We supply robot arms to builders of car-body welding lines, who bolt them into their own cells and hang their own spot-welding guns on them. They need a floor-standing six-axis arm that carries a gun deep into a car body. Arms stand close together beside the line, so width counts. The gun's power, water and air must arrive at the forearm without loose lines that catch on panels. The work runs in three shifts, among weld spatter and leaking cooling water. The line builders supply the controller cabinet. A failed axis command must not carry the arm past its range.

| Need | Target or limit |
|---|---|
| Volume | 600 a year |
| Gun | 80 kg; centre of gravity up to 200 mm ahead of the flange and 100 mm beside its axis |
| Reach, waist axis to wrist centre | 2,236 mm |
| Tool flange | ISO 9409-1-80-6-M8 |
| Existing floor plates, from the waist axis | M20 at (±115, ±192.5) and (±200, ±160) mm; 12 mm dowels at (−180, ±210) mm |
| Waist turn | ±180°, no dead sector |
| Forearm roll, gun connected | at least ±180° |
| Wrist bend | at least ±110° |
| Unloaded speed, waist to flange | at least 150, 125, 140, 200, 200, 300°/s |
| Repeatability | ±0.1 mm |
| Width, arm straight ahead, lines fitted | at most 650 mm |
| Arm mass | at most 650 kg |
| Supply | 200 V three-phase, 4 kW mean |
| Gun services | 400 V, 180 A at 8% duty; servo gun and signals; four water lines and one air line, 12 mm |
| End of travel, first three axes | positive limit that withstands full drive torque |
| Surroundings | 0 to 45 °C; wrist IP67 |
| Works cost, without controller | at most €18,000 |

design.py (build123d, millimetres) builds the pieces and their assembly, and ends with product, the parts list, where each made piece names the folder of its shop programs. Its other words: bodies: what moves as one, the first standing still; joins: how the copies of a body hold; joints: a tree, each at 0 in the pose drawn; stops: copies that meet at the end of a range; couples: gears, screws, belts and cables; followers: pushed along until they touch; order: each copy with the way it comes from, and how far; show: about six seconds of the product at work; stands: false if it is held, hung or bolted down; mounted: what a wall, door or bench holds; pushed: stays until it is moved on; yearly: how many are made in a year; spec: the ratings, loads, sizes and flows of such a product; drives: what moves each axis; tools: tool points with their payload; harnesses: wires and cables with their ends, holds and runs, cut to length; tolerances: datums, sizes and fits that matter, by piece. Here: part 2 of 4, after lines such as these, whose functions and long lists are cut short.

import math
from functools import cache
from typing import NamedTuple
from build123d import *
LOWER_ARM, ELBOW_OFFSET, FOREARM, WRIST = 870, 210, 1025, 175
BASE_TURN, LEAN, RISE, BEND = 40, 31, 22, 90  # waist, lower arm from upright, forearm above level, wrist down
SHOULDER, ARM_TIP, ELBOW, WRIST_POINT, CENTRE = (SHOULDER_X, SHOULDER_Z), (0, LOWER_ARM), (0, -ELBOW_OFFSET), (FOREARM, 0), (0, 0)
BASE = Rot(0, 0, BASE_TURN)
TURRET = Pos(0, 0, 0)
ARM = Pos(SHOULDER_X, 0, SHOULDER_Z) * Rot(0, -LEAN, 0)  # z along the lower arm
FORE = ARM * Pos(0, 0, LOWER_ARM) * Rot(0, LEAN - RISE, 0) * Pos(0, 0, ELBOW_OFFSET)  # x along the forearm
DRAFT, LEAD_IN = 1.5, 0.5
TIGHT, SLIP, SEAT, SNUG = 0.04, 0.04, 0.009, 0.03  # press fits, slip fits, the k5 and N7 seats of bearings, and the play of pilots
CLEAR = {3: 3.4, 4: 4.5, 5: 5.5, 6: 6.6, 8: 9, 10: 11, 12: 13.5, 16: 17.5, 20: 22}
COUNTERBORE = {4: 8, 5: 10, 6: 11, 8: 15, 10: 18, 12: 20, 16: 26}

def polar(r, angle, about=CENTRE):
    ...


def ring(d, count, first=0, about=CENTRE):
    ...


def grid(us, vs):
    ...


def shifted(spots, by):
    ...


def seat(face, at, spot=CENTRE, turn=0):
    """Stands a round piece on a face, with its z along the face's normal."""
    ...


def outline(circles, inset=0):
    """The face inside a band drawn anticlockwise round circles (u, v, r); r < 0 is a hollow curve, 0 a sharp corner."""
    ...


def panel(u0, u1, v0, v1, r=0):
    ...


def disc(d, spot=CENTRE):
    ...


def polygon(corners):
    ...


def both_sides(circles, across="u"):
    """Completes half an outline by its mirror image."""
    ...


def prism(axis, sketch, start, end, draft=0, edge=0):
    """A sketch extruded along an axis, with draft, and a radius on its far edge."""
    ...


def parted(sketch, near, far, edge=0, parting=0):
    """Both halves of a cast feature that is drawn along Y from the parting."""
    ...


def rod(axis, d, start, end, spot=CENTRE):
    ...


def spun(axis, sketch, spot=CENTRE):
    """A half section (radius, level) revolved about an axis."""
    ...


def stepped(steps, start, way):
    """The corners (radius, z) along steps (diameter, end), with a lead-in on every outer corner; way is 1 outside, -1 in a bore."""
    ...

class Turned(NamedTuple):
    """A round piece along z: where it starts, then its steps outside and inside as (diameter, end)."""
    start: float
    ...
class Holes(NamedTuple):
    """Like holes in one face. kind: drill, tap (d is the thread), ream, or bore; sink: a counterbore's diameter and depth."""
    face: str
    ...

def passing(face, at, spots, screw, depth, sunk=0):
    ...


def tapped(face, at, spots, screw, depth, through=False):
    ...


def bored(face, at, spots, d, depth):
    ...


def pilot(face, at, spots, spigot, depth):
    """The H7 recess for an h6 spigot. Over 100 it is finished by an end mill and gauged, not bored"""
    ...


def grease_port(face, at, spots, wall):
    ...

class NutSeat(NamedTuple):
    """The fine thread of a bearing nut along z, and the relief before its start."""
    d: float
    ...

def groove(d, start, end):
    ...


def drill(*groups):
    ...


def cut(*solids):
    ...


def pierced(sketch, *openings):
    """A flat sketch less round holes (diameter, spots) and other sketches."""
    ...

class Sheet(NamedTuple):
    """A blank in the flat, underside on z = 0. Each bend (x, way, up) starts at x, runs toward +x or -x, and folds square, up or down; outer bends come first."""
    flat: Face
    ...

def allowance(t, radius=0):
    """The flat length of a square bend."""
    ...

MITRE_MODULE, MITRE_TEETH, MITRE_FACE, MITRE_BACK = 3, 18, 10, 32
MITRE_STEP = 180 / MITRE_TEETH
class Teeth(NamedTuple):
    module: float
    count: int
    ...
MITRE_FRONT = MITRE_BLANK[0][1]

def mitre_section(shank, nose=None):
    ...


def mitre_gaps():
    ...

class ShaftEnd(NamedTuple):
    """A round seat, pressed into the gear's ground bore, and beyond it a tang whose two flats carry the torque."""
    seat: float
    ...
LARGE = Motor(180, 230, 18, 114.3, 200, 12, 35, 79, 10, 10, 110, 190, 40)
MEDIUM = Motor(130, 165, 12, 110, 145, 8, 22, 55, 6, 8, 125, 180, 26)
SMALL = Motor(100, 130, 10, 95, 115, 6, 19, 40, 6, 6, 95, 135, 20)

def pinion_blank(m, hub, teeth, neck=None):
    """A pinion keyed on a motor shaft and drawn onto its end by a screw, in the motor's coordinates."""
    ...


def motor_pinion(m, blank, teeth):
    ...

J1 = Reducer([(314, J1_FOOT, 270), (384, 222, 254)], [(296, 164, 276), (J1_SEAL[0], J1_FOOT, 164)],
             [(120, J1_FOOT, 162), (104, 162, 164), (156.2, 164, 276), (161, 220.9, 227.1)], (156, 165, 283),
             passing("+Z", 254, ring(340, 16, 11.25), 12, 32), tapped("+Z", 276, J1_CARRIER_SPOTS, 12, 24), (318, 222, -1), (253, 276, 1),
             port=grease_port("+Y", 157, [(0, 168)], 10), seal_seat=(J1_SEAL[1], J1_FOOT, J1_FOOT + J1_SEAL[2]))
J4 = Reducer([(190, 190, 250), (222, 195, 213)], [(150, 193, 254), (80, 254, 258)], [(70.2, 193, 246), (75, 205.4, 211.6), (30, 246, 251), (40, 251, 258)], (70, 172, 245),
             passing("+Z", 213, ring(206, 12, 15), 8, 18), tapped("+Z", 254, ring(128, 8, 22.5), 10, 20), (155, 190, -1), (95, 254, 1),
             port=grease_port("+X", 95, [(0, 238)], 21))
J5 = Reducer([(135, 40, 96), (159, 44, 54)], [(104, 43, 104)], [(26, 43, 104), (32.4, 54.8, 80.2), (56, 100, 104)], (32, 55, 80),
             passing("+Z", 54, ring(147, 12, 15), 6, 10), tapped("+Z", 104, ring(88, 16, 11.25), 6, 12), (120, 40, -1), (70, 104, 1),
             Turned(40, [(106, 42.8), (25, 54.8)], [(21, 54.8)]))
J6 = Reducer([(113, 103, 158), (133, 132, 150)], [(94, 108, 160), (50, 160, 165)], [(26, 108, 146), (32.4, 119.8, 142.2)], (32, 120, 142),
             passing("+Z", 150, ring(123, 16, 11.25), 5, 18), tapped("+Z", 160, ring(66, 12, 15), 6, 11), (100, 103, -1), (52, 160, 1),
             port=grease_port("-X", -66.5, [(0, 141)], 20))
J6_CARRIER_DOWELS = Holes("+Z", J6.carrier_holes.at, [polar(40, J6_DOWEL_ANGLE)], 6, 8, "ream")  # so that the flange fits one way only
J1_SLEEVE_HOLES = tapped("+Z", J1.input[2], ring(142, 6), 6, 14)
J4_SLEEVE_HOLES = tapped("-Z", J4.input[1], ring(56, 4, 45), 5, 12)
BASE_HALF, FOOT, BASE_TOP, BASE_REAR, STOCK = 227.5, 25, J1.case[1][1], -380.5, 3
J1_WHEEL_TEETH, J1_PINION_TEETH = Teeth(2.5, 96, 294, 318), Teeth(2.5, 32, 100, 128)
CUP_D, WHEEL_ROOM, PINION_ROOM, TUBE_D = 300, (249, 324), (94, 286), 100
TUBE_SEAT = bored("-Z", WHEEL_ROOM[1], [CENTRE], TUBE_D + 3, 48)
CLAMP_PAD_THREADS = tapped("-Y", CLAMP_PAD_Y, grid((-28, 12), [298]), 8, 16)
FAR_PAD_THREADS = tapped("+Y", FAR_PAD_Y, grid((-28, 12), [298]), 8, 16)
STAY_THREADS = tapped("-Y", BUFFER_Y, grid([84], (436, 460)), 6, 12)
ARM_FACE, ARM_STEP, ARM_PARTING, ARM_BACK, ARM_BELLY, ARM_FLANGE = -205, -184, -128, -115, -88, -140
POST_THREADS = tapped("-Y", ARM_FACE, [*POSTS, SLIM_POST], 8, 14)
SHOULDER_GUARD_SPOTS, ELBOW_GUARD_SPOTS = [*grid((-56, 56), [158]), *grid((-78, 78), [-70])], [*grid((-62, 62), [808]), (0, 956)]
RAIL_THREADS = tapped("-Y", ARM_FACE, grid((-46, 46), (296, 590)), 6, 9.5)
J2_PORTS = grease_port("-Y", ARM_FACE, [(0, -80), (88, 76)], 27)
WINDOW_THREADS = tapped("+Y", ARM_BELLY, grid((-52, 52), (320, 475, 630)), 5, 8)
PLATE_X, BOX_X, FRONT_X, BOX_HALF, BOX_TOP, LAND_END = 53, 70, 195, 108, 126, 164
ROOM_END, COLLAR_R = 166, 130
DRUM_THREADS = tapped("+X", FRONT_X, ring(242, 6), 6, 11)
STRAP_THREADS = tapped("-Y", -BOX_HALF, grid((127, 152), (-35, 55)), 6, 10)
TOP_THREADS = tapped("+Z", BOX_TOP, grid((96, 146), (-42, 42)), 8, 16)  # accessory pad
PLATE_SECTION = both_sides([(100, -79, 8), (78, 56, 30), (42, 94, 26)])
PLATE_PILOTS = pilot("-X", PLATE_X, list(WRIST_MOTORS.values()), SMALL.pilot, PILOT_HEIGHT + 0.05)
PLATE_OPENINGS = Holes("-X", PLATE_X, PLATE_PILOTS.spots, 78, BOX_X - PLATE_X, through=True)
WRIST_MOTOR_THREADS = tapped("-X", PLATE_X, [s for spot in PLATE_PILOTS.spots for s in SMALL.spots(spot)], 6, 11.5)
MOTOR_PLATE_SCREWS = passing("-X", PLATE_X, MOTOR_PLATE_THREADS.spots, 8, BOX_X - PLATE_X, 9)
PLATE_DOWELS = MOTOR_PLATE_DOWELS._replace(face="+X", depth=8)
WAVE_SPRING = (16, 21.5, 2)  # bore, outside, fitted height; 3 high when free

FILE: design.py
PLATE_BEARING_SEAT = bored("+X", BOX_X, [CENTRE], 22, 6 + WAVE_SPRING[2])


def make_motor_plate():
    with BuildPart() as part:
        add(prism("X", outline(PLATE_SECTION), BOX_X, PLATE_X, edge=LEAD_IN))
        drill(PLATE_PILOTS, PLATE_OPENINGS, WRIST_MOTOR_THREADS, MOTOR_PLATE_SCREWS, PLATE_DOWELS, PLATE_BEARING_SEAT)
    return part.part


# ---------------------------------------------------------------- forearm
TRAIN_TEETH = Teeth(1.5, 46, 0, 10)
TRAIN_STEP = TRAIN_TEETH.module * TRAIN_TEETH.count
J5_CROSS, J6_CROSS, IDLER = ((FOREARM - k * TRAIN_STEP, 0) for k in (3, 2, 1))
ROOT_X, ROOT_FLANGE, SIDE_Y, RING_Y, RING_R, NOSE_X = 254, 272, 44, (-90, -46), 92, 942
FOREARM_ROWS = [(262, -46, 46, 46), (350, -46, 46, 46), (440, -46, 46, 46), (530, -46, 46, 46), (620, -46, 45, 46), (700, -46, 43.5, 46), (770, -47, 43, 46),
                (830, -53, 43, 45), (875, -65, 41, 40), (912, -77, 40, 33), (NOSE_X - 2, -83, 40, 25)]  # x, near side, far side, half height
BULKHEAD, CHAMBER_END = (724, 746), 933  # the wall that keeps the grease at the mitres
CASE_CORNERS = [(783, -38.5), (J6_CROSS[0] + TRAIN_STEP / 2, 31)]
CHAMBER = both_sides([(738, -14, 19), (768, -26, 21), (850, -7, 40), (CASE_CORNERS[1][0], -CASE_CORNERS[1][1], 9), (NOSE_X - 8, -19, 8)], "v")
CHAMBER_WINDOW = both_sides([(BULKHEAD[1] + 9, -22, 9), (*J6_CROSS, 31), (CHAMBER_END - 7.5, -13, 7.5)], "v")
CHAMBER_WINDOW.insert(4, CHAMBER_WINDOW[1])
RING_OUTLINE = both_sides([(892, -18, 10), (920, -56, -26), (*WRIST_POINT, RING_R)], "v")
NECK_ROWS = [(790, -46, 8, 7), (840, -59, 20, 18), (885, -77, 28, 20), (932, RING_Y[0] - 1, 31, 8)]  # the blend into the ring: x, near side, half height, corner
ROOT_PILOT = pilot("-X", ROOT_X, [CENTRE], J4.carrier[1][0], 5)
# Tightened to 36 kN, the root's screws press their washers on the alloy with 165 MPa, and the joint slips at 1840 N m, 1.6 times the drive's peak
ROOT_SCREWS, ROOT_NECK = passing("-X", ROOT_X, J4.carrier_holes.spots, 10, 24), 106
RING_BORES = [Holes("+Y", RING_Y[1], [WRIST_POINT], J5.case[1][0] + 4, 16), bored("+Y", -62, [WRIST_POINT], 150, 9), pilot("-Y", RING_Y[0], [WRIST_POINT], 146, 20)]  # flange, seal, cover
RING_THREADS = tapped("-Y", RING_Y[0], ring(160, 12, 15, WRIST_POINT), 6, 12)
COVER_DOWEL_ANGLE = 240
COVER_DOWEL = polar(80, COVER_DOWEL_ANGLE)
RING_DOWEL = Holes("-Y", RING_Y[0], shifted([COVER_DOWEL], WRIST_POINT), 6, 8, "ream")
# Ten screws all round the window, and dowel sleeves at two opposite corners, make the gear case a shear panel of the neck
CASE_THREADS = tapped("+Y", SIDE_Y, [(x, side * z) for x, z in ((734, 18), (764, 38), (852, 38), *CASE_CORNERS) for side in (-1, 1)], 6, 21)
CASE_DOWELS = bored("+Y", SIDE_Y, CASE_CORNERS, 10, 7)
CAP_SEAT = bored("+X", NOSE_X - 2, [CENTRE], 37, 8)
# No boring head reaches the bulkhead. The seal's H7 seat and its square shoulder are bored in a cup, which the grease presses onto the floor of a drilled recess,
# and which is bonded there on a mandrel that stands on the joint face and dowel sleeves of the tube's bearings
TUBE_WAY, CUP_RECESS = (Holes("+X", BULKHEAD[1], [CENTRE], d, depth) for d, depth in ((31, 24), (36, 14)))
CHAMBER_SEAL, SEAL_X, CUP_END, BOND_LINE = (25, 32, 6), 735, 744, 0.1
SEAL_CUP = Turned(CUP_RECESS.level(CUP_RECESS.depth), [(CUP_RECESS.d - 2 * BOND_LINE, CUP_END)], [(28, SEAL_X), (CHAMBER_SEAL[1], CUP_END)])
FOREARM_PORTS = [grease_port("+Z", 47, [(868, 20)], 18)._replace(sink=(16, 5)), grease_port("+Z", 46, [(702, 0)], 11)]  # mitre chamber; check plug of the dry tube, opened with J4 at 180
LEAD_THREADS, SADDLE_THREADS = tapped("+Z", 59, grid([619], (-10, 10)), 8, 14), tapped("+Z", 62, grid((807, 825), [0]), 6, 12)  # anchors of the gun's leads


def forearm_section(x, near, far, high):
    """Two half ellipses that meet on the parting."""
    arcs = [Edge.make_bezier((x, 0, z), (x, y, z), (x, y, 0), weights=[1, math.sqrt(0.5), 1]) for y in (near, far) for z in (high, -high)]
    return Wire(arcs)


def neck_section(x, near, high, corner):
    lean = (-30 - near) * math.tan(math.radians(2))
    return seat("+X", x) * outline(both_sides([(near + corner, corner - high, corner), (-30, -high - lean, 0)], "v")).outer_wire()


def forearm_blank():
    with BuildPart() as part:
        add(Solid.make_loft([forearm_section(*row) for row in FOREARM_ROWS]))
        add(spun("X", polygon([(0, ROOT_X - 6), (76, ROOT_X - 6), (76, ROOT_FLANGE + 1), (52, ROOT_FLANGE + 4), (43, ROOT_FLANGE + 20), (0, ROOT_FLANGE + 20)])))
        cut(prism("Z", polygon([(ROOT_X - 5, 0), (ROOT_X - 2.5, 90), (ROOT_X - 15, 90), (ROOT_X - 15, -90), (ROOT_X - 2.5, -90)]), -90, 90))  # draft of the end
        add(prism("Y", outline(CHAMBER), 0, SIDE_Y + STOCK, DRAFT))
        add(prism("Y", outline(CHAMBER), 0, -12, 20, 3))
        add(prism("Y", outline(RING_OUTLINE), RING_Y[1], RING_Y[0] - 2, DRAFT, 4).cut(rod("X", 300, 800, NECK_ROWS[-1][0] - 2)))
        add(Solid.make_loft([neck_section(*row) for row in NECK_ROWS]))
        add(parted(outline([(790, 20, 4), (842, 20, 4), (829, 59, 5), (803, 59, 5)]), -16, 16, 3))  # boss of the lead saddle
        add(parted(outline([(590, 24, 4), (690, 24, 4), (626, 56, 5), (612, 56, 5)]), -20, 20, 3))  # pad for the clamp of the gun's leads
    return part.part


def forearm_core():
    with BuildPart() as part:
        add(spun("X", polygon([(0, ROOT_X - 50), (37, ROOT_X - 50), (37, BULKHEAD[0] - 6), (31, BULKHEAD[0]), (14, BULKHEAD[0]), (14, BULKHEAD[1]), (33, BULKHEAD[1]),
                               (37, BULKHEAD[1] + 4), (37, 818), (33, 868), (22, 913), (21.5, CHAMBER_END), (0, CHAMBER_END)])))
        add(prism("Y", outline(CHAMBER_WINDOW, 2), 0, SIDE_Y + 30))
        add(prism("Y", panel(886, 928, -11, 11, 9), 1, -48, 2, 5))
    return part.part


def make_forearm():
    with BuildPart() as part:
        add(forearm_blank())
        cut(forearm_core())
        cut(rod("X", 200, ROOT_X - 10, ROOT_X), prism("Y", panel(700, 960, -60, 60), SIDE_Y, SIDE_Y + 10), prism("Y", outline(CHAMBER_WINDOW), 0, SIDE_Y))
        cut(prism("Y", panel(870, 1130, -100, 100), RING_Y[0] - 10, RING_Y[0]))
        cut(*(rod("Z", 90, pad.at, pad.at + 10, pad.spots[0]) for pad in (LEAD_THREADS, SADDLE_THREADS)), rod("X", 40, CAP_SEAT.at, NOSE_X + 1))
        cut(prism("X", pierced(disc(160), disc(ROOT_NECK)), ROOT_FLANGE, ROOT_FLANGE + 8))
        drill(TUBE_WAY, CUP_RECESS, ROOT_PILOT, ROOT_SCREWS, *RING_BORES, RING_THREADS, RING_DOWEL, CASE_THREADS, CASE_DOWELS, CAP_SEAT, *FOREARM_PORTS, LEAD_THREADS, SADDLE_THREADS)
    return part.part


def make_seal_cup():
    return turned(SEAL_CUP)


# ---------------------------------------------------------------- far cheek of the wrist, with two spur trains
CROSS_SHOULDER, CASE_FLOOR, CASE_RIM, LID_BEARING, CASE_LID = 41.1, 60, 85, 87, 99
TRAIN_Y = (61, 73)  # J6 runs in the inner plane, J5 in the outer
CASE_OUTLINE = both_sides([(738, -14, 18), (768, -26, 20), (850, -16, 30), (*WRIST_POINT, 44)], "v")
TRAIN_ROOM = Holes("+Y", CASE_RIM, [J5_CROSS, J6_CROSS, IDLER, WRIST_POINT], TRAIN_TEETH.tip + 3, CASE_RIM - CASE_FLOOR)
CROSS_SEATS = [bored("-Y", SIDE_Y, [J5_CROSS, J6_CROSS], 35 - SEAT, 13), Holes("-Y", SIDE_Y, [J5_CROSS, J6_CROSS], 30, 16, through=True)]
# A ring clamps each cross shaft's bearing against its shoulder, and stands just clear of the case
CROSS_RETAINER = Turned(38, [(56, SIDE_Y - 0.2)], [(30, CROSS_SHOULDER), (35.2, SIDE_Y - 0.2)])
CROSS_RETAINER_SCREWS = passing("-Z", CROSS_RETAINER.start, ring(46, 3), 4, SIDE_Y - CROSS_RETAINER.start)
CROSS_RETAINER_THREADS = tapped("-Y", SIDE_Y, [s for spot in CROSS_SEATS[0].spots for s in shifted(CROSS_RETAINER_SCREWS.spots, spot)], 4, 9.5)
TRUNNION_SEATS = [bored("-Y", SIDE_Y, [WRIST_POINT], 65, 14.5), Holes("-Y", SIDE_Y, [WRIST_POINT], 60, 16, through=True)]
IDLER_SEAT = Holes("+Y", CASE_FLOOR, [IDLER], 10, 10, "ream")
CASE_SCREWS = passing("+Y", CASE_RIM, CASE_THREADS.spots, 6, CASE_RIM - SIDE_Y)
LID_THREADS = tapped("+Y", CASE_RIM, grid([IDLER[0] + TRAIN_STEP / 2], (-35, 35)), 5, 11)
TUBE_LUG, NOSE_LUG = (758, 784, 29), (918, 929, 18)  # from, to, radius
LUG_SPOTS = [grid((764, 778), (-11, 11)), grid([923.5], (-6, 6))]
LUG_DOWEL_SPOTS = [grid([771], (-23, 23)), grid([923.5], (-14, 14))]
LUG_DOWELS = Holes("-Y", SIDE_Y, LUG_DOWEL_SPOTS[0] + LUG_DOWEL_SPOTS[1], 4, 6, "ream")
LUG_SCREWS = passing("+Y", CASE_RIM, LUG_SPOTS[0] + LUG_SPOTS[1], 5, CASE_RIM - SIDE_Y, 31)
CASE_DOWEL_SEATS = CASE_DOWELS._replace(face="-Y", depth=7.5)
LID_DOWEL = Holes("+Y", CASE_RIM, [(740, 0)], 6, 10, "ream")  # the idler pin and a diamond pin here keep the cover's bearings in line with the case's


def make_gear_case():
    with BuildPart() as part:
        add(prism("Y", outline(CASE_OUTLINE), CASE_RIM, SIDE_Y, edge=LEAD_IN))
        for room in TRAIN_ROOM.solids():
            cut(room)
        drill(*CROSS_SEATS, CROSS_RETAINER_THREADS, *TRUNNION_SEATS, IDLER_SEAT, CASE_SCREWS, LID_THREADS, LUG_SCREWS, LUG_DOWELS, CASE_DOWEL_SEATS, LID_DOWEL)
    return part.part


def make_cross_retainer():
    return turned(CROSS_RETAINER, CROSS_RETAINER_SCREWS)


LID_THICK, SHAFT_END = CASE_LID - CASE_RIM, LID_BEARING + 8
LID_SEATS = [bored("-Y", CASE_RIM, [J5_CROSS, WRIST_POINT], 26 - SEAT, SHAFT_END - CASE_RIM), Holes("-Y", CASE_RIM, [J5_CROSS, WRIST_POINT], 20, SHAFT_END - CASE_RIM + 1)]
LID_PIN_SEAT, LID_STUB_SEAT = bored("-Y", CASE_RIM, [IDLER], 10, 10), bored("-Y", CASE_RIM, [J6_CROSS], 10 - TIGHT / 2, 10)
LID_SCREWS = [passing("+Y", CASE_LID, CASE_THREADS.spots, 6, LID_THICK, 9), passing("+Y", CASE_LID, LID_THREADS.spots, 5, LID_THICK, 7)]
LID_DOWEL_SEAT = LID_DOWEL._replace(face="-Y", depth=8)
STUB_SCREW = passing("+Y", CASE_LID, LID_STUB_SEAT.spots, 5, LID_THICK - LID_STUB_SEAT.depth)  # draws the overhung idler stub, its bearing and its spacer against the cover
LID_PORT = grease_port("+Y", CASE_LID, [(IDLER[0], 22)], LID_THICK)
LID_EDGE = 2


def make_gear_cover():
    with BuildPart() as part:
        add(prism("Y", outline(CASE_OUTLINE), CASE_RIM, CASE_LID, edge=LID_EDGE))
        drill(*LID_SEATS, LID_PIN_SEAT, LID_STUB_SEAT, LID_DOWEL_SEAT, STUB_SCREW, *LID_SCREWS, LID_PORT)
    return part.part


def lug_outline(lug):
    return outline([(0, 0, lug[2]), (SIDE_Y, -lug[2], 0), (SIDE_Y, lug[2], 0)])


def lug_foot(k):
    return [tapped("+Y", SIDE_Y, LUG_SPOTS[k], 5, 12), Holes("+Y", SIDE_Y, LUG_DOWEL_SPOTS[k], LUG_DOWELS.d, 7, "ream")]


TUBE_REAR_BEARING = TUBE_LUG[0] + 1
TUBE_LUG_HOLES = [Holes("+X", TUBE_LUG[1], [CENTRE], 43, TUBE_LUG[1] - TUBE_LUG[0], through=True), bored("+X", TUBE_LUG[1], [CENTRE], 47 - SEAT, 7),
                  bored("-X", TUBE_LUG[0], [CENTRE], 47 - SEAT, TUBE_REAR_BEARING + 7 - TUBE_LUG[0]), *lug_foot(0)]
NOSE_LUG_HOLES = [Holes("+X", NOSE_LUG[1], [CENTRE], 22, NOSE_LUG[1] - NOSE_LUG[0], through=True), bored("+X", NOSE_LUG[1], [CENTRE], 26 - SEAT, 8), *lug_foot(1)]
KEEPER_WASHER = (4.3, 12, 1)  # ISO 7093: two lap over the outer ring of the nose block's bearing, and keep the shaft's mitre from running into its mate
KEEPER_THREADS = tapped("+X", NOSE_LUG[1], grid([16], (-7, 7)), 4, NOSE_LUG[1] - NOSE_LUG[0], True)


def make_tube_bearing_block():
    with BuildPart() as part:
        add(prism("X", lug_outline(TUBE_LUG), *TUBE_LUG[:2]))
        drill(*TUBE_LUG_HOLES)
    return part.part


def make_nose_bearing_block():
    with BuildPart() as part:
        add(prism("X", lug_outline(NOSE_LUG), *NOSE_LUG[:2]))
        drill(*NOSE_LUG_HOLES, KEEPER_THREADS)
    return part.part


# ---------------------------------------------------------------- wrist
HUB_Y, HUB_R, BARREL, TRUNNION = (-44, 42), 80, (96, J6.case[1][1], 67), (45, 60)
WRIST_SIDE = both_sides([(0, 0, HUB_R), (79, -60, -17), (104, -39, 4)], "v")
HUB_FACES = (188, 190)  # turned clear of the forearm's ring and of the gear case, to both ends of J5's range
J5_PILOT = pilot("-Y", HUB_Y[0], [CENTRE], J5.case[0][0], 4.1)
MITRE_ROOM = Holes("-Y", HUB_Y[0], [CENTRE], 82, 77)
SLEEVE_SEATS = [bored("-Y", 33, [CENTRE], 37 - SEAT, 7), bored("+Y", TRUNNION[1], [CENTRE], 37 - SEAT, 7), Holes("+Y", TRUNNION[1], [CENTRE], 33, 22, through=True)]
J5_CASE_THREADS = tapped("-Y", HUB_Y[0], J5.case_holes.spots, 6, 12)
J6_PILOT = pilot("+X", BARREL[1], [CENTRE], J6.case[0][0], 29.1)
J6_SEATS = [Holes("+X", J6.case[0][1], [CENTRE], 81, 4), bored("+X", 99, [CENTRE], 60, 42), Holes("+X", 57, [CENTRE], 59, 31)]
J6_CASE_THREADS = tapped("+X", BARREL[1], J6.case_holes.spots, 5, 13.5)
RETAINER_THREADS = tapped("+X", J6_SEATS[1].at, ring(70, 4, 45), 4, 9.5)
WRIST_PORT = grease_port("+Z", HUB_R, [(0, 0)], 42)._replace(sink=(16, 3))
TRUNNION_SLEEVE = Turned(HUB_Y[1], [(50, TRUNNION[1])], [(TRUNNION[0] + SLIP, TRUNNION[1])])  # hardened and ground track of seal and bearing


def wrist_body_blank():
    start, end, r = BARREL
    with BuildPart() as part:
        add(parted(outline(WRIST_SIDE), HUB_Y[0] - 2, HUB_Y[1] + 2, 2))
        add(spun("X", outline([(0, start - 42, 0), (r - 6, start + 7, 6), (r, end + 5, 0), (0, end + 5, 0)])))
        cut(prism("Z", polygon([(end + 4.5, 0), (end + 2.5, -75), (end + 9, -75), (end + 9, 75), (end + 2.5, 75)]), -75, 75))  # draft of the end
        add(parted(outline([(108, 58, 4), (127, 58, 4), (125, 72, 4), (114, 72, 4)]), -24, 24, 3))  # pad of the zeroing mark
        add(prism("Y", disc(22, (116, 0)), -r + 6, -r - 4, 5, 1.5))  # round boss on the barrel
        add(prism("Y", disc(TRUNNION[0] + 7), HUB_Y[1], TRUNNION[1] + 2, 3))
        cut(prism("Y", disc(MITRE_ROOM.d - 5), HUB_Y[0] - 3, 30, 2, 5))
    return part.part


def wrist_body_core():
    return spun("X", polygon([(0, 30), (27, 30), (27, 101), (38, 101), (38, 105), (54, 105), (54, BARREL[1] + 60), (0, BARREL[1] + 60)]))


def make_wrist_body():
    with BuildPart() as part:
        add(wrist_body_blank())
        cut(rod("Y", HUB_FACES[0], HUB_Y[0] - 30, HUB_Y[0]), rod("X", 150, BARREL[1], BARREL[1] + 10), rod("Y", 80, TRUNNION[1], TRUNNION[1] + 10))
        cut(prism("Y", pierced(disc(HUB_FACES[1]), disc(TRUNNION[0])), HUB_Y[1], TRUNNION[1] + 10))
        drill(J5_PILOT, MITRE_ROOM, *SLEEVE_SEATS, J5_CASE_THREADS, J6_PILOT, *J6_SEATS, J6_CASE_THREADS, RETAINER_THREADS, WRIST_PORT)
    return part.part


COVER_SPIGOT = (RING_BORES[2].d - SNUG) / 2
COVER_OUTSIDE = [(COVER_SPIGOT - LEAD_IN, 85), (COVER_SPIGOT, 85.5), (COVER_SPIGOT, 90), (89.5, 90), (90, 90.5), (90, 99), (88, 103), (60, 115), (57, 115), (57, 118.5), (55.5, 120)]
COVER_INSIDE = [(138, 100), (J5.carrier[0][0], 104), (0, 120)]
COVER_PORT, COVER_DOWEL_SEAT = grease_port("+Z", 120, [(13, 0)], 16), Holes("+Z", 120, [COVER_DOWEL], 6, 30, "ream", (8, 20), True)
COVER_SCREWS = [passing("+Z", 120, ring(160, 12, 15), 6, 30, 20), passing("+Z", 120, J5.carrier_holes.spots, 6, 16, 6.5)]


def make_wrist_cover():
    with BuildPart() as part:
        revolve(Plane.XZ * polygon(COVER_OUTSIDE + stepped(COVER_INSIDE, COVER_OUTSIDE[0][1], -1)[::-1]), Axis.Z)
        drill(*COVER_SCREWS, COVER_PORT, COVER_DOWEL_SEAT)
    return part.part


# Tool flange to ISO 9409-1-80-6-M8
FLANGE = Turned(160, [(100, WRIST)], [(50, WRIST)])
FLANGE_SCREWS = passing("+Z", WRIST, J6.carrier_holes.spots, 6, 15, 8)
FLANGE_HOLES = [FLANGE_SCREWS, tapped("+Z", WRIST, ring(80, 6, 30), 8, 15, True), Holes("+Z", WRIST, [(40, 0)], 8, 15, "ream", through=True), Holes("+Z", WRIST, [(-40, 0)], 6, 10, "ream"),
                Holes("+Z", WRIST, J6_CARRIER_DOWELS.spots, 6, 15, "ream", through=True)]


def turned(blank, *holes, teeth=None):
    with BuildPart() as part:
        revolve(blank.section(), Axis.Z)
        if teeth:
            cut(teeth.gaps())
        drill(*holes)
    return part.part


def make_tool_flange():
    return turned(FLANGE, *FLANGE_HOLES)


# ---------------------------------------------------------------- pinions, wheels and shafts
J2_PINION_TEETH, J3_PINION_TEETH = Teeth(2, 18, 105, 130), Teeth(1.5, 18, 78, 98)
# The three wrist motors gear down alike, so that the J5 and J6 trains run at 1570 and 1810 rpm: 3.9 and 4.4 m/s at the middle of the mitres' faces
J4_PINION_TEETH, J5_PINION_TEETH, J6_PINION_TEETH = (Teeth(1.5, 28, *span) for span in ((86, 104), (58, 74), (22, 38)))
J4_WHEEL_TEETH, J5_WHEEL_TEETH, J6_WHEEL_TEETH = (Teeth(1.5, 60, *span) for span in ((140, 156), (112, 126), (76, 90)))
J5_INPUT_TEETH, J6_INPUT_TEETH = Teeth(1, 18, 60, 78), Teeth(1, 18, 124, 140)
J1_PINION = pinion_blank(LARGE, 56, J1_PINION_TEETH)._replace(inside=[(LARGE.shaft, LARGE.reach), (11, 100), (24, J1_PINION_TEETH.end)])
J2_PINION, J3_PINION = pinion_blank(LARGE, 52, J2_PINION_TEETH, 30), pinion_blank(MEDIUM, 36, J3_PINION_TEETH, 23)
PINION_JOURNAL = ROOM_END - PLATE_X + 1
J4_PINION, J5_PINION = (Turned(5, [(32, teeth.start), (teeth.tip, teeth.end), (18.5, PINION_JOURNAL), (15 + SEAT, PINION_JOURNAL + 7)],
                               [(SMALL.shaft, SMALL.reach), (CLEAR[6], 89), (COUNTERBORE[6], PINION_JOURNAL + 7)]) for teeth in (J4_PINION_TEETH, J5_PINION_TEETH))
J6_PINION = Turned(5, [(32, J6_PINION_TEETH.start), (J6_PINION_TEETH.tip, J6_PINION_TEETH.end), (32, 46)], [(SMALL.shaft, SMALL.reach), (CLEAR[6], 46)])
J1_WHEEL = Turned(279, [(170, J1_WHEEL_TEETH.start), (J1_WHEEL_TEETH.tip, 318)], [(J1.input[0], 283), (116, 318)])
J1_WHEEL_SCREWS = passing("+Z", 318, J1_SLEEVE_HOLES.spots, 6, 35, 7)
J4_WHEEL = Turned(140, [(J4_WHEEL_TEETH.tip, 156), (78, 175)], [(37, 147), (33, 172), (J4.input[0], 175)])
J4_WHEEL_SCREWS = passing("-Z", 140, J4_SLEEVE_HOLES.spots, 5, 32, 6)
TUBE_FIT, CORE_FIT = ShaftEnd(25, 24.3, 22), ShaftEnd(15, 14.3, 12)
# Tube and shaft get their wheels on the bench and are located at the elbow, by three bearings in a row and a wave spring. Their front ends float in splines.
J5_WHEEL = Turned(103, [(40, J5_WHEEL_TEETH.start), (J5_WHEEL_TEETH.tip, 126), (38, 138), (28.5, J4_WHEEL.start)], [(28, 110), (TUBE_FIT.across, 126), (TUBE_FIT.bore, J4_WHEEL.start)])
J6_WHEEL = Turned(64, [(10 + SEAT, BOX_X), (13.5, 72), (28, J6_WHEEL_TEETH.start), (J6_WHEEL_TEETH.tip, 90), (28, 101), (19, J5_WHEEL.start)], [(0, 83), (CORE_FIT.across, 96), (CORE_FIT.bore, J5_WHEEL.start)])
# A train gear is pressed on through the whole of its hub, which holds 85 N m against a peak of 31, over a tight key to DIN 6885
TRAIN_SEAT, TRAIN_HUB = 13, 13.5
KEY, KEY_LENGTH, KEY_SUNK, KEY_ROOM = 4, 12, 2.5, 1.8
KEY_FLOOR = TRAIN_SEAT / 2 - KEY_SUNK

TRAIN_GEAR = Turned(0, [(TRAIN_TEETH.tip, TRAIN_TEETH.end), (22, TRAIN_HUB)], [(TRAIN_SEAT - TIGHT, TRAIN_HUB)])
SLEEVE_GEAR = Turned(-1, [(28.5, 0), (TRAIN_TEETH.tip, 10)], [(TUBE_FIT.bore, 5.5), (TUBE_FIT.across, 10)])
IDLER_GEAR = Turned(0, [(TRAIN_TEETH.tip, 10)], [(30 - SEAT, 9), (26, 10)])
IDLER_SPACER = Turned(0, [(15, 3)], [(10.1, 3)])
IDLER_PIN = Turned(51, [(10 + TIGHT, CASE_FLOOR), (15, TRAIN_Y[0]), (10 + SEAT, CASE_RIM - 2), (10 - SLIP, 91)])
IDLER_STUB = Turned(71.5, [(15, TRAIN_Y[1]), (10 + SEAT, 94.5)])
STUB_THREAD = tapped("+Z", IDLER_STUB.outside[-1][1], [CENTRE], 5, 9)
# Acetal shrinks away from the steel in the cold, so each mouth has a bead, which snaps into a groove at the floor of its seat
MOUTH_SEAT, MOUTH_BEAD, MOUTH_GROOVE, MOUTH_GROOVE_WIDTH = 96, 96.8, 97, 3
MOUTH_NECK = (MOUTH_SEAT - 0.1, -3.15, 0)
CABLE_TUBE = Turned(146, [(TUBE_D, WHEEL_ROOM[1] - 4), (108, WHEEL_ROOM[1]), (TUBE_SEAT.d + 2.4 * TIGHT, 376)], [(MOUTH_SEAT, 152), (92, 370), (MOUTH_SEAT, 376)])  # pressed in from below, up to its collar
MOUTH_GROOVES = [(MOUTH_GROOVE, *sorted((floor, floor + way * MOUTH_GROOVE_WIDTH))) for (_, floor), way in zip(CABLE_TUBE.inside, (-1, 1))]
TUBE_MOUTH = ([(47.75, -6), (MOUTH_BEAD / 2, -3.6), (MOUTH_BEAD / 2, 0), (51.5, 0), (52, 0.5), (52, 5.5), (51.5, 6)], [(46.3, -6), (45.8, -5.5), (45.8, 1), (46.3, 3), (47.8, 5), (50, 6)])  # outside and inside
J5_INPUT = Turned(-SHAFT_END, [(10 + SEAT, -LID_BEARING), (TRAIN_SEAT, -TRAIN_Y[1]), (15, J5_INPUT_TEETH.start),
                       (J5_INPUT_TEETH.tip, J5_INPUT_TEETH.end), (14, 83), (10 + SEAT, 91)])
# between the outer ring of the shaft's nose bearing and the wrist cover, this ring keeps the shaft's gear off the J6 train
INPUT_END_PLAY = 0.5
INPUT_SPACER = Turned(J5_INPUT.outside[-1][1] + INPUT_END_PLAY, [(J5.hollow[0][0] - 0.1, J5.carrier_holes.at)], [(22, J5.carrier_holes.at)])
TUBE_SPLINE, SHAFT_SPLINE, HOB_ROOM = Teeth(0.7, 33, 753, 769), Teeth(0.7, 19, 771, 785), 10
# shanks behind the mitre teeth, measured from the apex
TUBE_NUT, FLANGE_NUT = NutSeat(35, 64, 70), NutSeat(25, 100, 107)
# the nut preloads the tube's bearings through this ring, which bears on the inner ring alone and keeps the nut 2 off the block
NUT_SPACER = Turned(TUBE_LUG[0] - 2, [(38.7, TUBE_REAR_BEARING)], [(35.1, TUBE_REAR_BEARING)])
TUBE_BEVEL = Turned(MITRE_BACK, [(38.6, 34), (35 + SEAT, TUBE_NUT.start), (TUBE_NUT.d, TUBE_NUT.end)], [(25.97, 29), (TUBE_SPLINE.bore, 64), (26, TUBE_NUT.end)])  # R6 seat of the needle bearing
SHAFT_BEVEL = Turned(MITRE_BACK, [(24, 84), (20, 116)], [(0, 94), (SHAFT_SPLINE.bore, 114), (15.5, 116)])
SHAFT_BEVEL_NOSE, CLIP_GROOVE = Turned(-44.5, [(10 + SEAT, -34), (14, MITRE_FRONT)]), (9.6, -43.1, -42)  # groove to DIN 471
J5_CROSS_BEVEL = Turned(MITRE_BACK, [(20, CROSS_SHOULDER), (15 + SEAT, TRAIN_Y[1]), (TRAIN_SEAT, LID_BEARING), (10 + SEAT, SHAFT_END)])
J6_CROSS_END = TRAIN_Y[0] + TRAIN_TEETH.end  # its gear goes on hub first
J6_CROSS_BEVEL = Turned(MITRE_BACK, [(20, CROSS_SHOULDER), (15 + SEAT, J6_CROSS_END - TRAIN_HUB), (TRAIN_SEAT, J6_CROSS_END)])
SLEEVE_BEVEL = Turned(MITRE_BACK, [(28.5, 33), (TUBE_FIT.seat + SEAT, TRAIN_Y[0] + 5.3), (TUBE_FIT.tang, 71)], [(16, 71)])
FLANGE_BEVEL = Turned(MITRE_BACK, [(31, 59), (25 + SEAT, FLANGE_NUT.start), (FLANGE_NUT.d, FLANGE_NUT.end), (15, J6_INPUT_TEETH.start), (J6_INPUT_TEETH.tip, J6_INPUT_TEETH.end)])
# a cartridge whose shoulder stands between two bearings, back to back; the nut on the bevel preloads them
RETAINER = Turned(59, [(J6_SEATS[1].d - SNUG, J6_SEATS[1].at), (80, 103)], [(52 - SEAT, 74), (46, 84), (52 - SEAT, 103)])
RETAINER_SCREWS = passing("+Z", 103, RETAINER_THREADS.spots, 4, 4)
J6_WHEEL_SOCKET, TUBE_BEVEL_SOCKET, SHAFT_BEVEL_SOCKET = (87, J6_WHEEL.inside[1][1]), TUBE_BEVEL.spans(TUBE_SPLINE.bore)[0], (99, SHAFT_BEVEL.inside[1][1])


def splined(fit, start, shoulder, spline):
    """A long shaft: its tang, the plain length, a neck for the hob to run out in, and the spline."""
    neck = round(spline.module * (spline.count - 2.7), 1)
    return Turned(start, [(fit.tang, shoulder), (fit.seat, spline.start - HOB_ROOM), (neck, spline.start), (spline.tip, spline.end)])


DRIVE_TUBE, DRIVE_SHAFT = splined(TUBE_FIT, 111, J5_WHEEL.inside[1][1], TUBE_SPLINE), splined(CORE_FIT, 88, J6_WHEEL_SOCKET[1], SHAFT_SPLINE)
TUBE_BORE = 18
STEADY = Turned(440, [(TUBE_BORE - 0.25, 460)], [(CORE_FIT.seat + 0.08, 460)])  # runs greased in the tube, and keeps the shaft from whirling


def make_j1_pinion():
    return motor_pinion(LARGE, J1_PINION, J1_PINION_TEETH)


def make_j2_pinion():
    return motor_pinion(LARGE, J2_PINION, J2_PINION_TEETH)


def make_j3_pinion():
    return motor_pinion(MEDIUM, J3_PINION, J3_PINION_TEETH)


def make_j4_pinion():
    return motor_pinion(SMALL, J4_PINION, J4_PINION_TEETH)


def make_j5_pinion():
    return motor_pinion(SMALL, J5_PINION, J5_PINION_TEETH)


def make_j6_pinion():
    return motor_pinion(SMALL, J6_PINION, J6_PINION_TEETH)


def make_j1_wheel():
    return turned(J1_WHEEL, J1_WHEEL_SCREWS, teeth=J1_WHEEL_TEETH)


def make_j4_wheel():
    return turned(J4_WHEEL, J4_WHEEL_SCREWS, teeth=J4_WHEEL_TEETH)


def broached_gear(blank, teeth, fit, span=None):
    with BuildPart() as part:
        revolve(blank.section(), Axis.Z)
        cut(teeth.gaps())
        cut(prism("Z", fit.socket(), *(span or blank.spans(fit.across)[0])))
    return part.part


def make_j5_wheel():
    return broached_gear(J5_WHEEL, J5_WHEEL_TEETH, TUBE_FIT)


def make_j6_wheel():
    return broached_gear(J6_WHEEL, J6_WHEEL_TEETH, CORE_FIT, J6_WHEEL_SOCKET)


def make_train_gear():
    with BuildPart() as part:
        revolve(TRAIN_GEAR.section(), Axis.Z)
        cut(TRAIN_TEETH.gaps())
        cut(prism("Z", panel(0, TRAIN_SEAT / 2 + KEY_ROOM, -KEY / 2, KEY / 2), 0, TRAIN_HUB))
    return part.part


def key_level(shaft):
    """The middle of the gear's seat."""
    return sum(shaft.spans(TRAIN_SEAT)[0]) / 2


def key_solid(level=0):
    return prism("X", outline([(0, level + way * (KEY_LENGTH - KEY) / 2, KEY / 2) for way in (-1, 1)]), KEY_FLOOR, KEY_FLOOR + KEY)


def make_train_key():
    with BuildPart() as part:
        add(key_solid())
    return part.part


def make_sleeve_gear():
    return broached_gear(SLEEVE_GEAR, TRAIN_TEETH, TUBE_FIT)


def make_idler_gear():
    return turned(IDLER_GEAR, teeth=TRAIN_TEETH)


def make_idler_spacer():
    return turned(IDLER_SPACER)


def make_nut_spacer():
    return turned(NUT_SPACER)


def make_input_spacer():
    return turned(INPUT_SPACER)


def make_idler_pin():
    return turned(IDLER_PIN)


def make_idler_stub():
    return turned(IDLER_STUB, STUB_THREAD)


def make_cable_tube():
    with BuildPart() as part:
        revolve(CABLE_TUBE.section(), Axis.Z)
        cut(*(rod("Z", *recess) for recess in MOUTH_GROOVES))
    return part.part


def make_tube_mouth():
    with BuildPart() as part:
        revolve(Plane.XZ * polygon(TUBE_MOUTH[0] + TUBE_MOUTH[1][::-1]), Axis.Z)
        cut(groove(*MOUTH_NECK))
    return part.part


def make_trunnion_sleeve():
    return turned(TRUNNION_SLEEVE)


def make_j5_input_shaft():
    with BuildPart() as part:
        revolve(J5_INPUT.section(), Axis.Z)
        cut(J5_INPUT_TEETH.gaps(), key_solid(key_level(J5_INPUT)))
    return part.part


def mitre_socket(spline):
    return spline.socket().rotate(Axis.Z, MITRE_STEP)


def make_tube_bevel():
    with BuildPart() as part:
        revolve(mitre_section(TUBE_BEVEL), Axis.Z)
        cut(mitre_gaps(), prism("Z", mitre_socket(TUBE_SPLINE), *TUBE_BEVEL_SOCKET), groove(*TUBE_NUT.relief))
    return part.part


def make_shaft_bevel():
    with BuildPart() as part:
        revolve(mitre_section(SHAFT_BEVEL, SHAFT_BEVEL_NOSE), Axis.Z)
        cut(mitre_gaps(), prism("Z", mitre_socket(SHAFT_SPLINE), *SHAFT_BEVEL_SOCKET), groove(*CLIP_GROOVE))
    return part.part


def keyed_bevel(shank):
    with BuildPart() as part:
        revolve(mitre_section(shank), Axis.Z)
        cut(mitre_gaps(), key_solid(key_level(shank)))
    return part.part


def make_j5_cross_bevel():
    return keyed_bevel(J5_CROSS_BEVEL)


def make_j6_cross_bevel():
    return keyed_bevel(J6_CROSS_BEVEL)


def make_sleeve_bevel():
    with BuildPart() as part:
        revolve(mitre_section(SLEEVE_BEVEL), Axis.Z)
        cut(mitre_gaps(), TUBE_FIT.flats(*SLEEVE_BEVEL.spans(TUBE_FIT.tang)[0]))
    return part.part


def make_flange_bevel():
    with BuildPart() as part:
        revolve(mitre_section(FLANGE_BEVEL), Axis.Z)
        cut(mitre_gaps(), J6_INPUT_TEETH.gaps(), groove(*FLANGE_NUT.relief))
    return part.part


def long_shaft(blank, fit, spline, *bore):
    with BuildPart() as part:
        revolve(blank.section(), Axis.Z)
        cut(fit.flats(*blank.spans(fit.tang)[0]), spline.gaps(), *bore)
    return part.part


def make_drive_tube():
    return long_shaft(DRIVE_TUBE, TUBE_FIT, TUBE_SPLINE, rod("Z", TUBE_BORE, DRIVE_TUBE.start, TUBE_SPLINE.end))


def make_drive_shaft():
    return long_shaft(DRIVE_SHAFT, CORE_FIT, SHAFT_SPLINE)


def make_bearing_retainer():
    return turned(RETAINER, RETAINER_SCREWS)


def make_steady_bush():
    return turned(STEADY)


# ---------------------------------------------------------------- harness clamps, guards and stays
BUNDLE, CLAMP_BORE, CLAMP_RISE, CLAMP_HALF, CLAMP_LENGTH, LINER_LENGTH = 49, 70, 38, 51, 52, 80
BRACKET, GUARD, CLAMP_GAP, LINER_SQUEEZE = 6, 5, 0.5, 1
CLAMP_SPOTS = grid((-45, 45), (-9, 9))
SADDLE_SCREWS, CAP_SCREWS = passing("+Z", CLAMP_RISE - CLAMP_GAP, CLAMP_SPOTS, 5, CLAMP_RISE - CLAMP_GAP), passing("+Z", CLAMP_RISE + 7, CLAMP_SPOTS, 5, 7)
BRACKET_FACE = ARM_FACE - BRACKET
TURRET_CLAMP, RAIL_CLAMPS, ELBOW_CLAMP = (-8, 370, 90), [(0, 226, 0), (0, 674, 0)], (40, 8, -RISE)  # place and turn
CLAMPS = [frame * seat("-Y", BRACKET_FACE, c[:2], c[2]) for frame, c in zip((TURRET, ARM, ARM, FORE), (TURRET_CLAMP, *RAIL_CLAMPS, ELBOW_CLAMP))]
# Three clamps grip the harness. In the fourth it slides through a bell-mouthed glide, so that the folding elbow sheds its spare length
# into the arch over the housing. The glide is threaded on as the harness is built
GLIDE_BORE, GLIDE_R, GLIDE_COLLAR = 56, 110, 75
GLIDE = Turned(-LINER_LENGTH / 2, [(GLIDE_COLLAR, -CLAMP_LENGTH / 2 - 0.1), (CLAMP_BORE, CLAMP_LENGTH / 2 + 0.1), (GLIDE_COLLAR, LINER_LENGTH / 2)])
GLIDE_MOUTH = GLIDE_BORE + 2 * (GLIDE_R - math.sqrt(GLIDE_R ** 2 - GLIDE.start ** 2))
GRIPS, GLIDE_PLACE = CLAMPS[:3], CLAMPS[3] * seat("+Y", 0, (0, CLAMP_RISE))


def clamp_threads(*clamps):
    return tapped("+Z", BRACKET, [tuple((Pos(u, v) * Rot(0, 0, turn) * Pos(*s)).position)[:2] for u, v, turn in clamps for s in CLAMP_SPOTS], 5, BRACKET, True)


def saddle_section():
    return pierced(panel(-CLAMP_HALF, CLAMP_HALF, 0, SADDLE_SCREWS.at, 2), disc(CLAMP_BORE, (0, CLAMP_RISE)))


def cap_section():
    ears = panel(-CLAMP_HALF, CLAMP_HALF, CLAMP_RISE, CAP_SCREWS.at, 1)
    return pierced(ears.fuse(disc(CLAMP_BORE + 8, (0, CLAMP_RISE))), disc(CLAMP_BORE, (0, CLAMP_RISE)), panel(-60, 60, -10, CLAMP_RISE))


def liner_section():
    """Slit, to open over the harness."""
    return pierced(disc(CLAMP_BORE + 2 * LINER_SQUEEZE, (0, CLAMP_RISE)), disc(BUNDLE, (0, CLAMP_RISE)), panel(-0.5, 0.5, CLAMP_RISE, 2 * CLAMP_RISE))


def make_clamp_saddle():
    with BuildPart() as part:
        extrude(Plane.XZ * saddle_section(), CLAMP_LENGTH / 2, both=True)
        drill(SADDLE_SCREWS)
    return part.part


def make_clamp_cap():
    with BuildPart() as part:
        extrude(Plane.XZ * cap_section(), CLAMP_LENGTH / 2, both=True)
        drill(CAP_SCREWS)
    return part.part


def make_clamp_liner():
    with BuildPart() as part:
        extrude(Plane.XZ * liner_section(), LINER_LENGTH / 2, both=True)
    return part.part


def make_clamp_glide():
    mouths = [(GLIDE_MOUTH / 2, z) for z in (GLIDE.start, -GLIDE.start)]
    with BuildPart() as part:
        with BuildSketch(Plane.XZ):
            with BuildLine():
                Polyline(mouths[0], *stepped(GLIDE.outside, GLIDE.start, 1), mouths[1])
                ThreePointArc(mouths[1], (GLIDE_BORE / 2, 0), mouths[0])
            make_face()
        revolve(axis=Axis.Z)
    return part.part


def sheet_part(sheet, *holes):
    with BuildPart() as part:
        add(sheet.folded())
        if not sheet.bends:  # bent blanks have their rims broken before they are folded, which is not drawn
            chamfer([e for f in part.faces().filter_by(Axis.Z) for e in f.edges()], LEAD_IN)
        drill(*holes)
    return part.part


def clearing(holes):
    return CLEAR[holes.d], holes.spots


SHOULDER_GUARD = Sheet(pierced(outline(both_sides([(0, 0, 134), (69, 171, 5)])), (5.5, SHOULDER_GUARD_SPOTS), clearing(POST_THREADS), (18, J2_PORTS.spots)), GUARD)
ELBOW_GUARD = Sheet(pierced(outline(both_sides([(72, 794, 5), (*ARM_TIP, 92)])), (5.5, ELBOW_GUARD_SPOTS), (5, grid((-68, 68), (824, 840)))), GUARD)
RAIL, RAIL_HOLES = Sheet(pierced(panel(-56, 56, 204, 696, 3), clearing(RAIL_THREADS)), BRACKET), clamp_threads(*RAIL_CLAMPS)
GUIDE_OUTLINE = [(-98, 88, 14), (-22, 58, 88), (44, 2, 31), (58, 40, 22), (36, 95, 24), (2, 86, -9), (-25, 122, -46), (-90, 89, 14)]
GUIDE, POST_HEIGHT = Sheet(pierced(outline(GUIDE_OUTLINE), clearing(POST_THREADS)), 3), 72
GUIDE_POST, GUIDE_SPACER = Turned(0, [(38, POST_HEIGHT)], [(8.5, POST_HEIGHT)]), (9, 18)
CLAMP_PLATE = Sheet(pierced(panel(-42, 26, 282, 424, 4), clearing(CLAMP_PAD_THREADS)), BRACKET)
CLAMP_PLATE_HOLES, ELBOW_BRACKET_HOLES = clamp_threads(TURRET_CLAMP), clamp_threads(ELBOW_CLAMP)
STRAP_BEND, STRAP_END, STRAP_WEB = 94, 162, -BOX_HALF - ARM_FACE - 3 * BRACKET
STRAP_SHIFT = 2 * allowance(BRACKET) + STRAP_WEB - 3 * BRACKET  # how much further out the feet lie in the flat
ELBOW_BRACKET = Sheet(pierced(outline([(-8, -28, 8), (40, -38, 10), (STRAP_END + STRAP_SHIFT - 3, -45, 3), (STRAP_END + STRAP_SHIFT - 3, 65, 3), (60, 58, 10), (-8, 38, 8)]),
                              panel(STRAP_BEND - 1, 400, -22, 42, 1), (6.6, [(x + STRAP_SHIFT, z) for x, z in STRAP_THREADS.spots])),
                      BRACKET, ((STRAP_BEND + allowance(BRACKET) + STRAP_WEB, 1, 1), (STRAP_BEND, 1, -1)))
STAY, LOOP_Z, TOP_TIE, TOP_SLANT = 6, 386, (112, 82), 25
WAIST_STAY = Sheet(pierced(outline([(8, 427, 3), (95, 427, 3), (95, 469, 3), (46, 475, -3), (37, 591, 6), (-119, 594, 3), (-119, 576, 3), (-5, 563, -10)]), clearing(STAY_THREADS)), STAY, ((66, -1, -1),), 10)
TURRET_STAY = Sheet(pierced(outline([(-39, 287, 3), (23, 287, 3), (23, 309, 3), (-36, LOOP_Z - 18, -6), (13, LOOP_Z - 9, 3), (13, LOOP_Z + 9, 3),
                                     (-172, LOOP_Z + 9, 3), (-172, LOOP_Z - 9, 3), (-116, LOOP_Z - 18, -6)]), clearing(FAR_PAD_THREADS)), STAY)
TOP_STAY = Sheet(pierced(outline([(88, -50, 4), (154, -50, 4), (154, 50, 4), (141, 58, -4), (113, 101, 3), (97, 94, 3), (106, 58, -4), (88, 50, 4)]), clearing(TOP_THREADS)), STAY)
WINDOW_COVER = Sheet(pierced(panel(-61, 61, 290, 660, 24), clearing(WINDOW_THREADS)), 2)
LEAD_SADDLE = Sheet(pierced(panel(793, 839, -18, 44, 5), clearing(SADDLE_THREADS), *(panel(806, 826, y, y + 6, 2) for y in (19, 33))), 4)


def make_shoulder_guard():
    return sheet_part(SHOULDER_GUARD)


def make_elbow_guard():
    return sheet_part(ELBOW_GUARD)


def make_rail():
    return sheet_part(RAIL, RAIL_HOLES)


def make_guide_plate():
    return sheet_part(GUIDE)


def make_guide_post():
    return turned(GUIDE_POST)


def make_guide_spacer():
    with BuildPart() as part:
        extrude(pierced(disc(GUIDE_SPACER[1]), disc(GUIDE_SPACER[0])), POST_HEIGHT)
    return part.part


def make_clamp_plate():
    return sheet_part(CLAMP_PLATE, CLAMP_PLATE_HOLES)


def make_elbow_bracket():
    return sheet_part(ELBOW_BRACKET, ELBOW_BRACKET_HOLES)


def make_waist_stay():
    return sheet_part(WAIST_STAY)


def make_turret_stay():
    return sheet_part(TURRET_STAY)


def make_top_stay():
    return sheet_part(TOP_STAY)


def make_lead_saddle():
    return sheet_part(LEAD_SADDLE)


def make_window_cover():
    return sheet_part(WINDOW_COVER)


# ---------------------------------------------------------------- drum
DRUM_X, DRUM_SEAM, DRUM_END, DRUM_BORE, DRUM_SHEET, DRUM_LAP = FRONT_X + 6, 416, 553, 260, 2, 20
ROUND_SOCKET, WELD_SOCKET, HOSE_PORTS, HOSE_SCREWS = 20, 40, ring(32, 5, 90), grid([0], (-33, 33))  # threads of the panel sockets and valves
SOCKET_THREAD, TOOL_SOCKETS = 12, ("power", "signal", "user")
OUTLETS = {"weld": (185, 26), "power": (207, 76), "signal": (165, 82), "user": (145, 114), "hoses": (170, -45)}
BACK_PLATE = Sheet(pierced(outline([(0, 0, 134), (180, -65, 28), (215, 0, 14), (205, 85, 24), (30, 170, 24), (-30, 170, 24)]), disc(J4.case[1][0] + 2), clearing(DRUM_THREADS),
                           (50, [OUTLETS["hoses"]]), (ROUND_SOCKET + 0.5, [OUTLETS[k] for k in TOOL_SOCKETS]), (WELD_SOCKET + 0.5, [OUTLETS["weld"]])), DRUM_X - FRONT_X)
BACK_PLATE_HOLES = tapped("+Z", BACK_PLATE.thick, shifted(HOSE_SCREWS, OUTLETS["hoses"]), 4, BACK_PLATE.thick, True)
BACK_PLATE_EARTH = tapped("-Z", 0, [(207, -20)], 6, BACK_PLATE.thick, True)
BACKSHELLS = {"weld": 72, **dict.fromkeys(TOOL_SOCKETS, 44)}  # how far the sealed shells over the outlets' terminals stand behind the plate
DRUM_RING = Turned(0, [(DRUM_BORE - 0.4, DRUM_LAP)], [(J4.case[1][0] + 4, DRUM_LAP)])
SEAM_RING = Turned(0, [(DRUM_BORE - 0.4, DRUM_LAP)], [(240, DRUM_LAP)])
END_RING = Turned(510, [(286, DRUM_END)], [(DRUM_BORE + 4 * DRUM_SHEET + 0.6, 543), (252, DRUM_END)])
DRUM_RING_SCREWS = passing("+Z", DRUM_LAP, DRUM_THREADS.spots, 6, DRUM_LAP)
END_RING_THREADS = tapped("+Z", DRUM_END, ring(277, 6, 30), 4, 8)
END_PLATE = Sheet(pierced(disc(286), disc(204), clearing(END_RING_THREADS)), 5)  # the leads slide round in its 56 wide gap
DRUM_SCREW_ANGLES = (90, 270, 330, 30)
SCREW_ROWS = [DRUM_X + DRUM_LAP / 2, DRUM_SEAM + DRUM_LAP / 2, 533]
BAND_ARC, BAND_ANGLES = (24, 180), (30, 90, 174)  # the strap over the upper half of the drum's rear edge, and its screws
REAR_ANGLES = (*DRUM_SCREW_ANGLES, BAND_ANGLES[-1])
BAND = (DRUM_BORE + 2 * DRUM_SHEET, DRUM_X, DRUM_X + 17, [(5, grid(BAND_ANGLES, SCREW_ROWS[:1]))])
# The gun's leads enter on the far side, through a spout that aims them round the forearm and that they are tied to
INLET_X, INLET_HALF, INLET_ARC, INLET_WALL, INLET_RIM = 364, 36, 21, 4, 14
SPOUT_BORE, SPOUT_END, SPOUT_SLANT = 60, 160, 56
SPOUT = Rot(0, 0, -SPOUT_SLANT) * seat("+Y", 0, (70, INLET_X))
INLET_SPOTS = grid((-INLET_ARC - 6, INLET_ARC + 6), (INLET_X - 42, INLET_X + 42))
SHELLS = [(DRUM_BORE, DRUM_X, DRUM_SEAM + DRUM_LAP, [(5, grid(REAR_ANGLES, SCREW_ROWS[:1]) + grid(DRUM_SCREW_ANGLES, SCREW_ROWS[1:2]) + INLET_SPOTS), (20, J4.port.spots)]),  # bore, from, to, holes at (angle, level)
          (DRUM_BORE + 2 * DRUM_SHEET + 0.2, DRUM_SEAM, 543, [(5, grid(DRUM_SCREW_ANGLES, SCREW_ROWS[1:]))])]


def on_drum(r, spots):
    """Seats at (angle, level) on a drum whose axis is z."""
    return [Rot(0, 0, angle) * seat("+X", r, (0, level)) for angle, level in spots]


def radial(r, level, angles=DRUM_SCREW_ANGLES):
    return on_drum(r, grid(angles, [level]))


def inlet_patch(inner, outer, half, arc, corner):
    """A curved wall of the inlet, with round corners, and draft from its middle."""
    high, width = half + 1, DRUM_BORE / 2 * math.sin(math.radians(arc))
    lean, u = high * math.tan(math.radians(0.6)), width - corner - half * math.tan(math.radians(DRAFT))
    section = polygon([(inner, 0), (inner + lean, -high), (outer - lean, -high), (outer, 0), (outer - lean, high), (inner + lean, high)])
    edge = outline(both_sides([(u, corner - half, corner), (width, 0, 0), (u, half - corner, corner)]))
    return Pos(0, 0, INLET_X) * (Solid.revolve(Plane.XZ * section, 180, Axis.Z).rotate(Axis.Z, -90) & prism("X", edge, 0, 2 * outer))


DRUM_RING_THREADS = [(place, tapped("+Z", 0, [CENTRE], 4, 12)) for place in radial(DRUM_BORE / 2, DRUM_LAP / 2, REAR_ANGLES)]
SEAM_RING_THREADS = [(place, tapped("+Z", 0, [CENTRE], 4, 11, True)) for place in radial(DRUM_BORE / 2, DRUM_LAP / 2)]
END_RING_SCREWS = [(place, passing("+Z", 0, [CENTRE], 4, 11)) for place in radial(END_RING.outside[0][0] / 2, SCREW_ROWS[2])]
INLET_SCREWS = [(place, passing("+Z", 0, [CENTRE], 4, INLET_WALL + 1)) for place in on_drum(DRUM_BORE / 2 + DRUM_SHEET + INLET_WALL, INLET_SPOTS)]


def drill_round(holes):
    cut([place * hole.solids()[0] for place, hole in holes])


def drum_shell(bore, start, end, holes, *windows):
    with BuildPart() as part:
        add(prism("Z", pierced(disc(bore + 2 * DRUM_SHEET), disc(bore)), start, end))
        cut([place * rod("Z", d, -2, 6) for d, spots in holes for place in on_drum(bore / 2, spots)], *windows)
    return part.part


def make_rear_drum():
    window = Plane.XZ * panel(DRUM_BORE / 2 - 5, DRUM_BORE / 2 + 5, INLET_X - INLET_HALF, INLET_X + INLET_HALF)
    return drum_shell(*SHELLS[0], Solid.revolve(window, 2 * INLET_ARC, Axis.Z).rotate(Axis.Z, -INLET_ARC))


def make_drum_band():
    bore, start, end, _ = BAND
    gap = Plane.XZ * panel(bore / 2 - 5, bore / 2 + 5, start, end)
    return drum_shell(*BAND, Solid.revolve(gap, 360 + BAND_ARC[0] - BAND_ARC[1], Axis.Z).rotate(Axis.Z, BAND_ARC[1]))


def spout_way(beyond=1):
    r = SPOUT_BORE / 2
    return SPOUT * spun("Z", polygon([(0, 0), (r - 2, 0), (r - 0.7, SPOUT_END - 26), (r, SPOUT_END - 4), (r + 2.5, SPOUT_END), (r + 2.5, SPOUT_END + beyond), (0, SPOUT_END + beyond)]))


def drum_inlet_blank():
    r = DRUM_BORE / 2 + DRUM_SHEET
    with BuildPart() as part:
        add(inlet_patch(r - 0.4, r + INLET_WALL + 0.4, INLET_HALF + INLET_RIM, INLET_ARC + 13, 8))
        add(inlet_patch(r - INLET_WALL, r + 1, INLET_HALF - 0.5, INLET_ARC - 0.25, 24))  # lip over the sheet's edge
        add((SPOUT * rod("Z", SPOUT_BORE + 2 * INLET_WALL, 0, SPOUT_END)).cut(rod("Z", 2 * r - 2, DRUM_X, DRUM_END)))
        cut(spout_way(), *(SPOUT * prism("Y", panel(u - 2, u + 2, SPOUT_END - 20, SPOUT_END - 10, 1), -SPOUT_BORE, SPOUT_BORE) for u in (-12, 12)))  # with slots for the ties
    return part.part


def make_drum_inlet():
    with BuildPart() as part:
        add(drum_inlet_blank())
        drill_round(INLET_SCREWS)
    return part.part


def make_front_drum():
    return drum_shell(*SHELLS[1])


def make_drum_ring():
    with BuildPart() as part:
        revolve(DRUM_RING.section(), Axis.Z)
        drill(DRUM_RING_SCREWS)
        drill_round(DRUM_RING_THREADS)
    return part.part


def make_seam_ring():
    with BuildPart() as part:
        revolve(SEAM_RING.section(), Axis.Z)
        drill_round(SEAM_RING_THREADS)
    return part.part


def make_end_ring():
    with BuildPart() as part:
        revolve(END_RING.section(), Axis.Z)
        drill(END_RING_THREADS)
        drill_round(END_RING_SCREWS)
    return part.part


def make_end_plate():
    return sheet_part(END_PLATE)


def make_back_plate():
    return sheet_part(BACK_PLATE, BACK_PLATE_HOLES, BACK_PLATE_EARTH)


# ---------------------------------------------------------------- rear of the base
PANEL = 5
PANEL_PLACE = BASE * seat("+X", BASE_REAR - PANEL)  # z = 0 is the outer face, z points into the base
INLETS = {"motors": (-84, 96), "encoders": (-26, 96), "hoses": (56, 108), "thermostat": (88, 48), "power": (88, 170), "signal": (50, 172), "user": (14, 172)}
HOUSING_HALF, HOUSING_SCREWS = 60, grid((-16, 16), (-65, 65))  # heavy-duty connector, size 24 B
VALVES = grid((-158, -197), (42, 108))
PANEL_SPOTS = [*(INLETS[k] for k in TOOL_SOCKETS), *VALVES, INLETS["thermostat"]]
EARTH_SPOT, STAY_SPOTS = (-55, 182), grid((34, 52), [56])
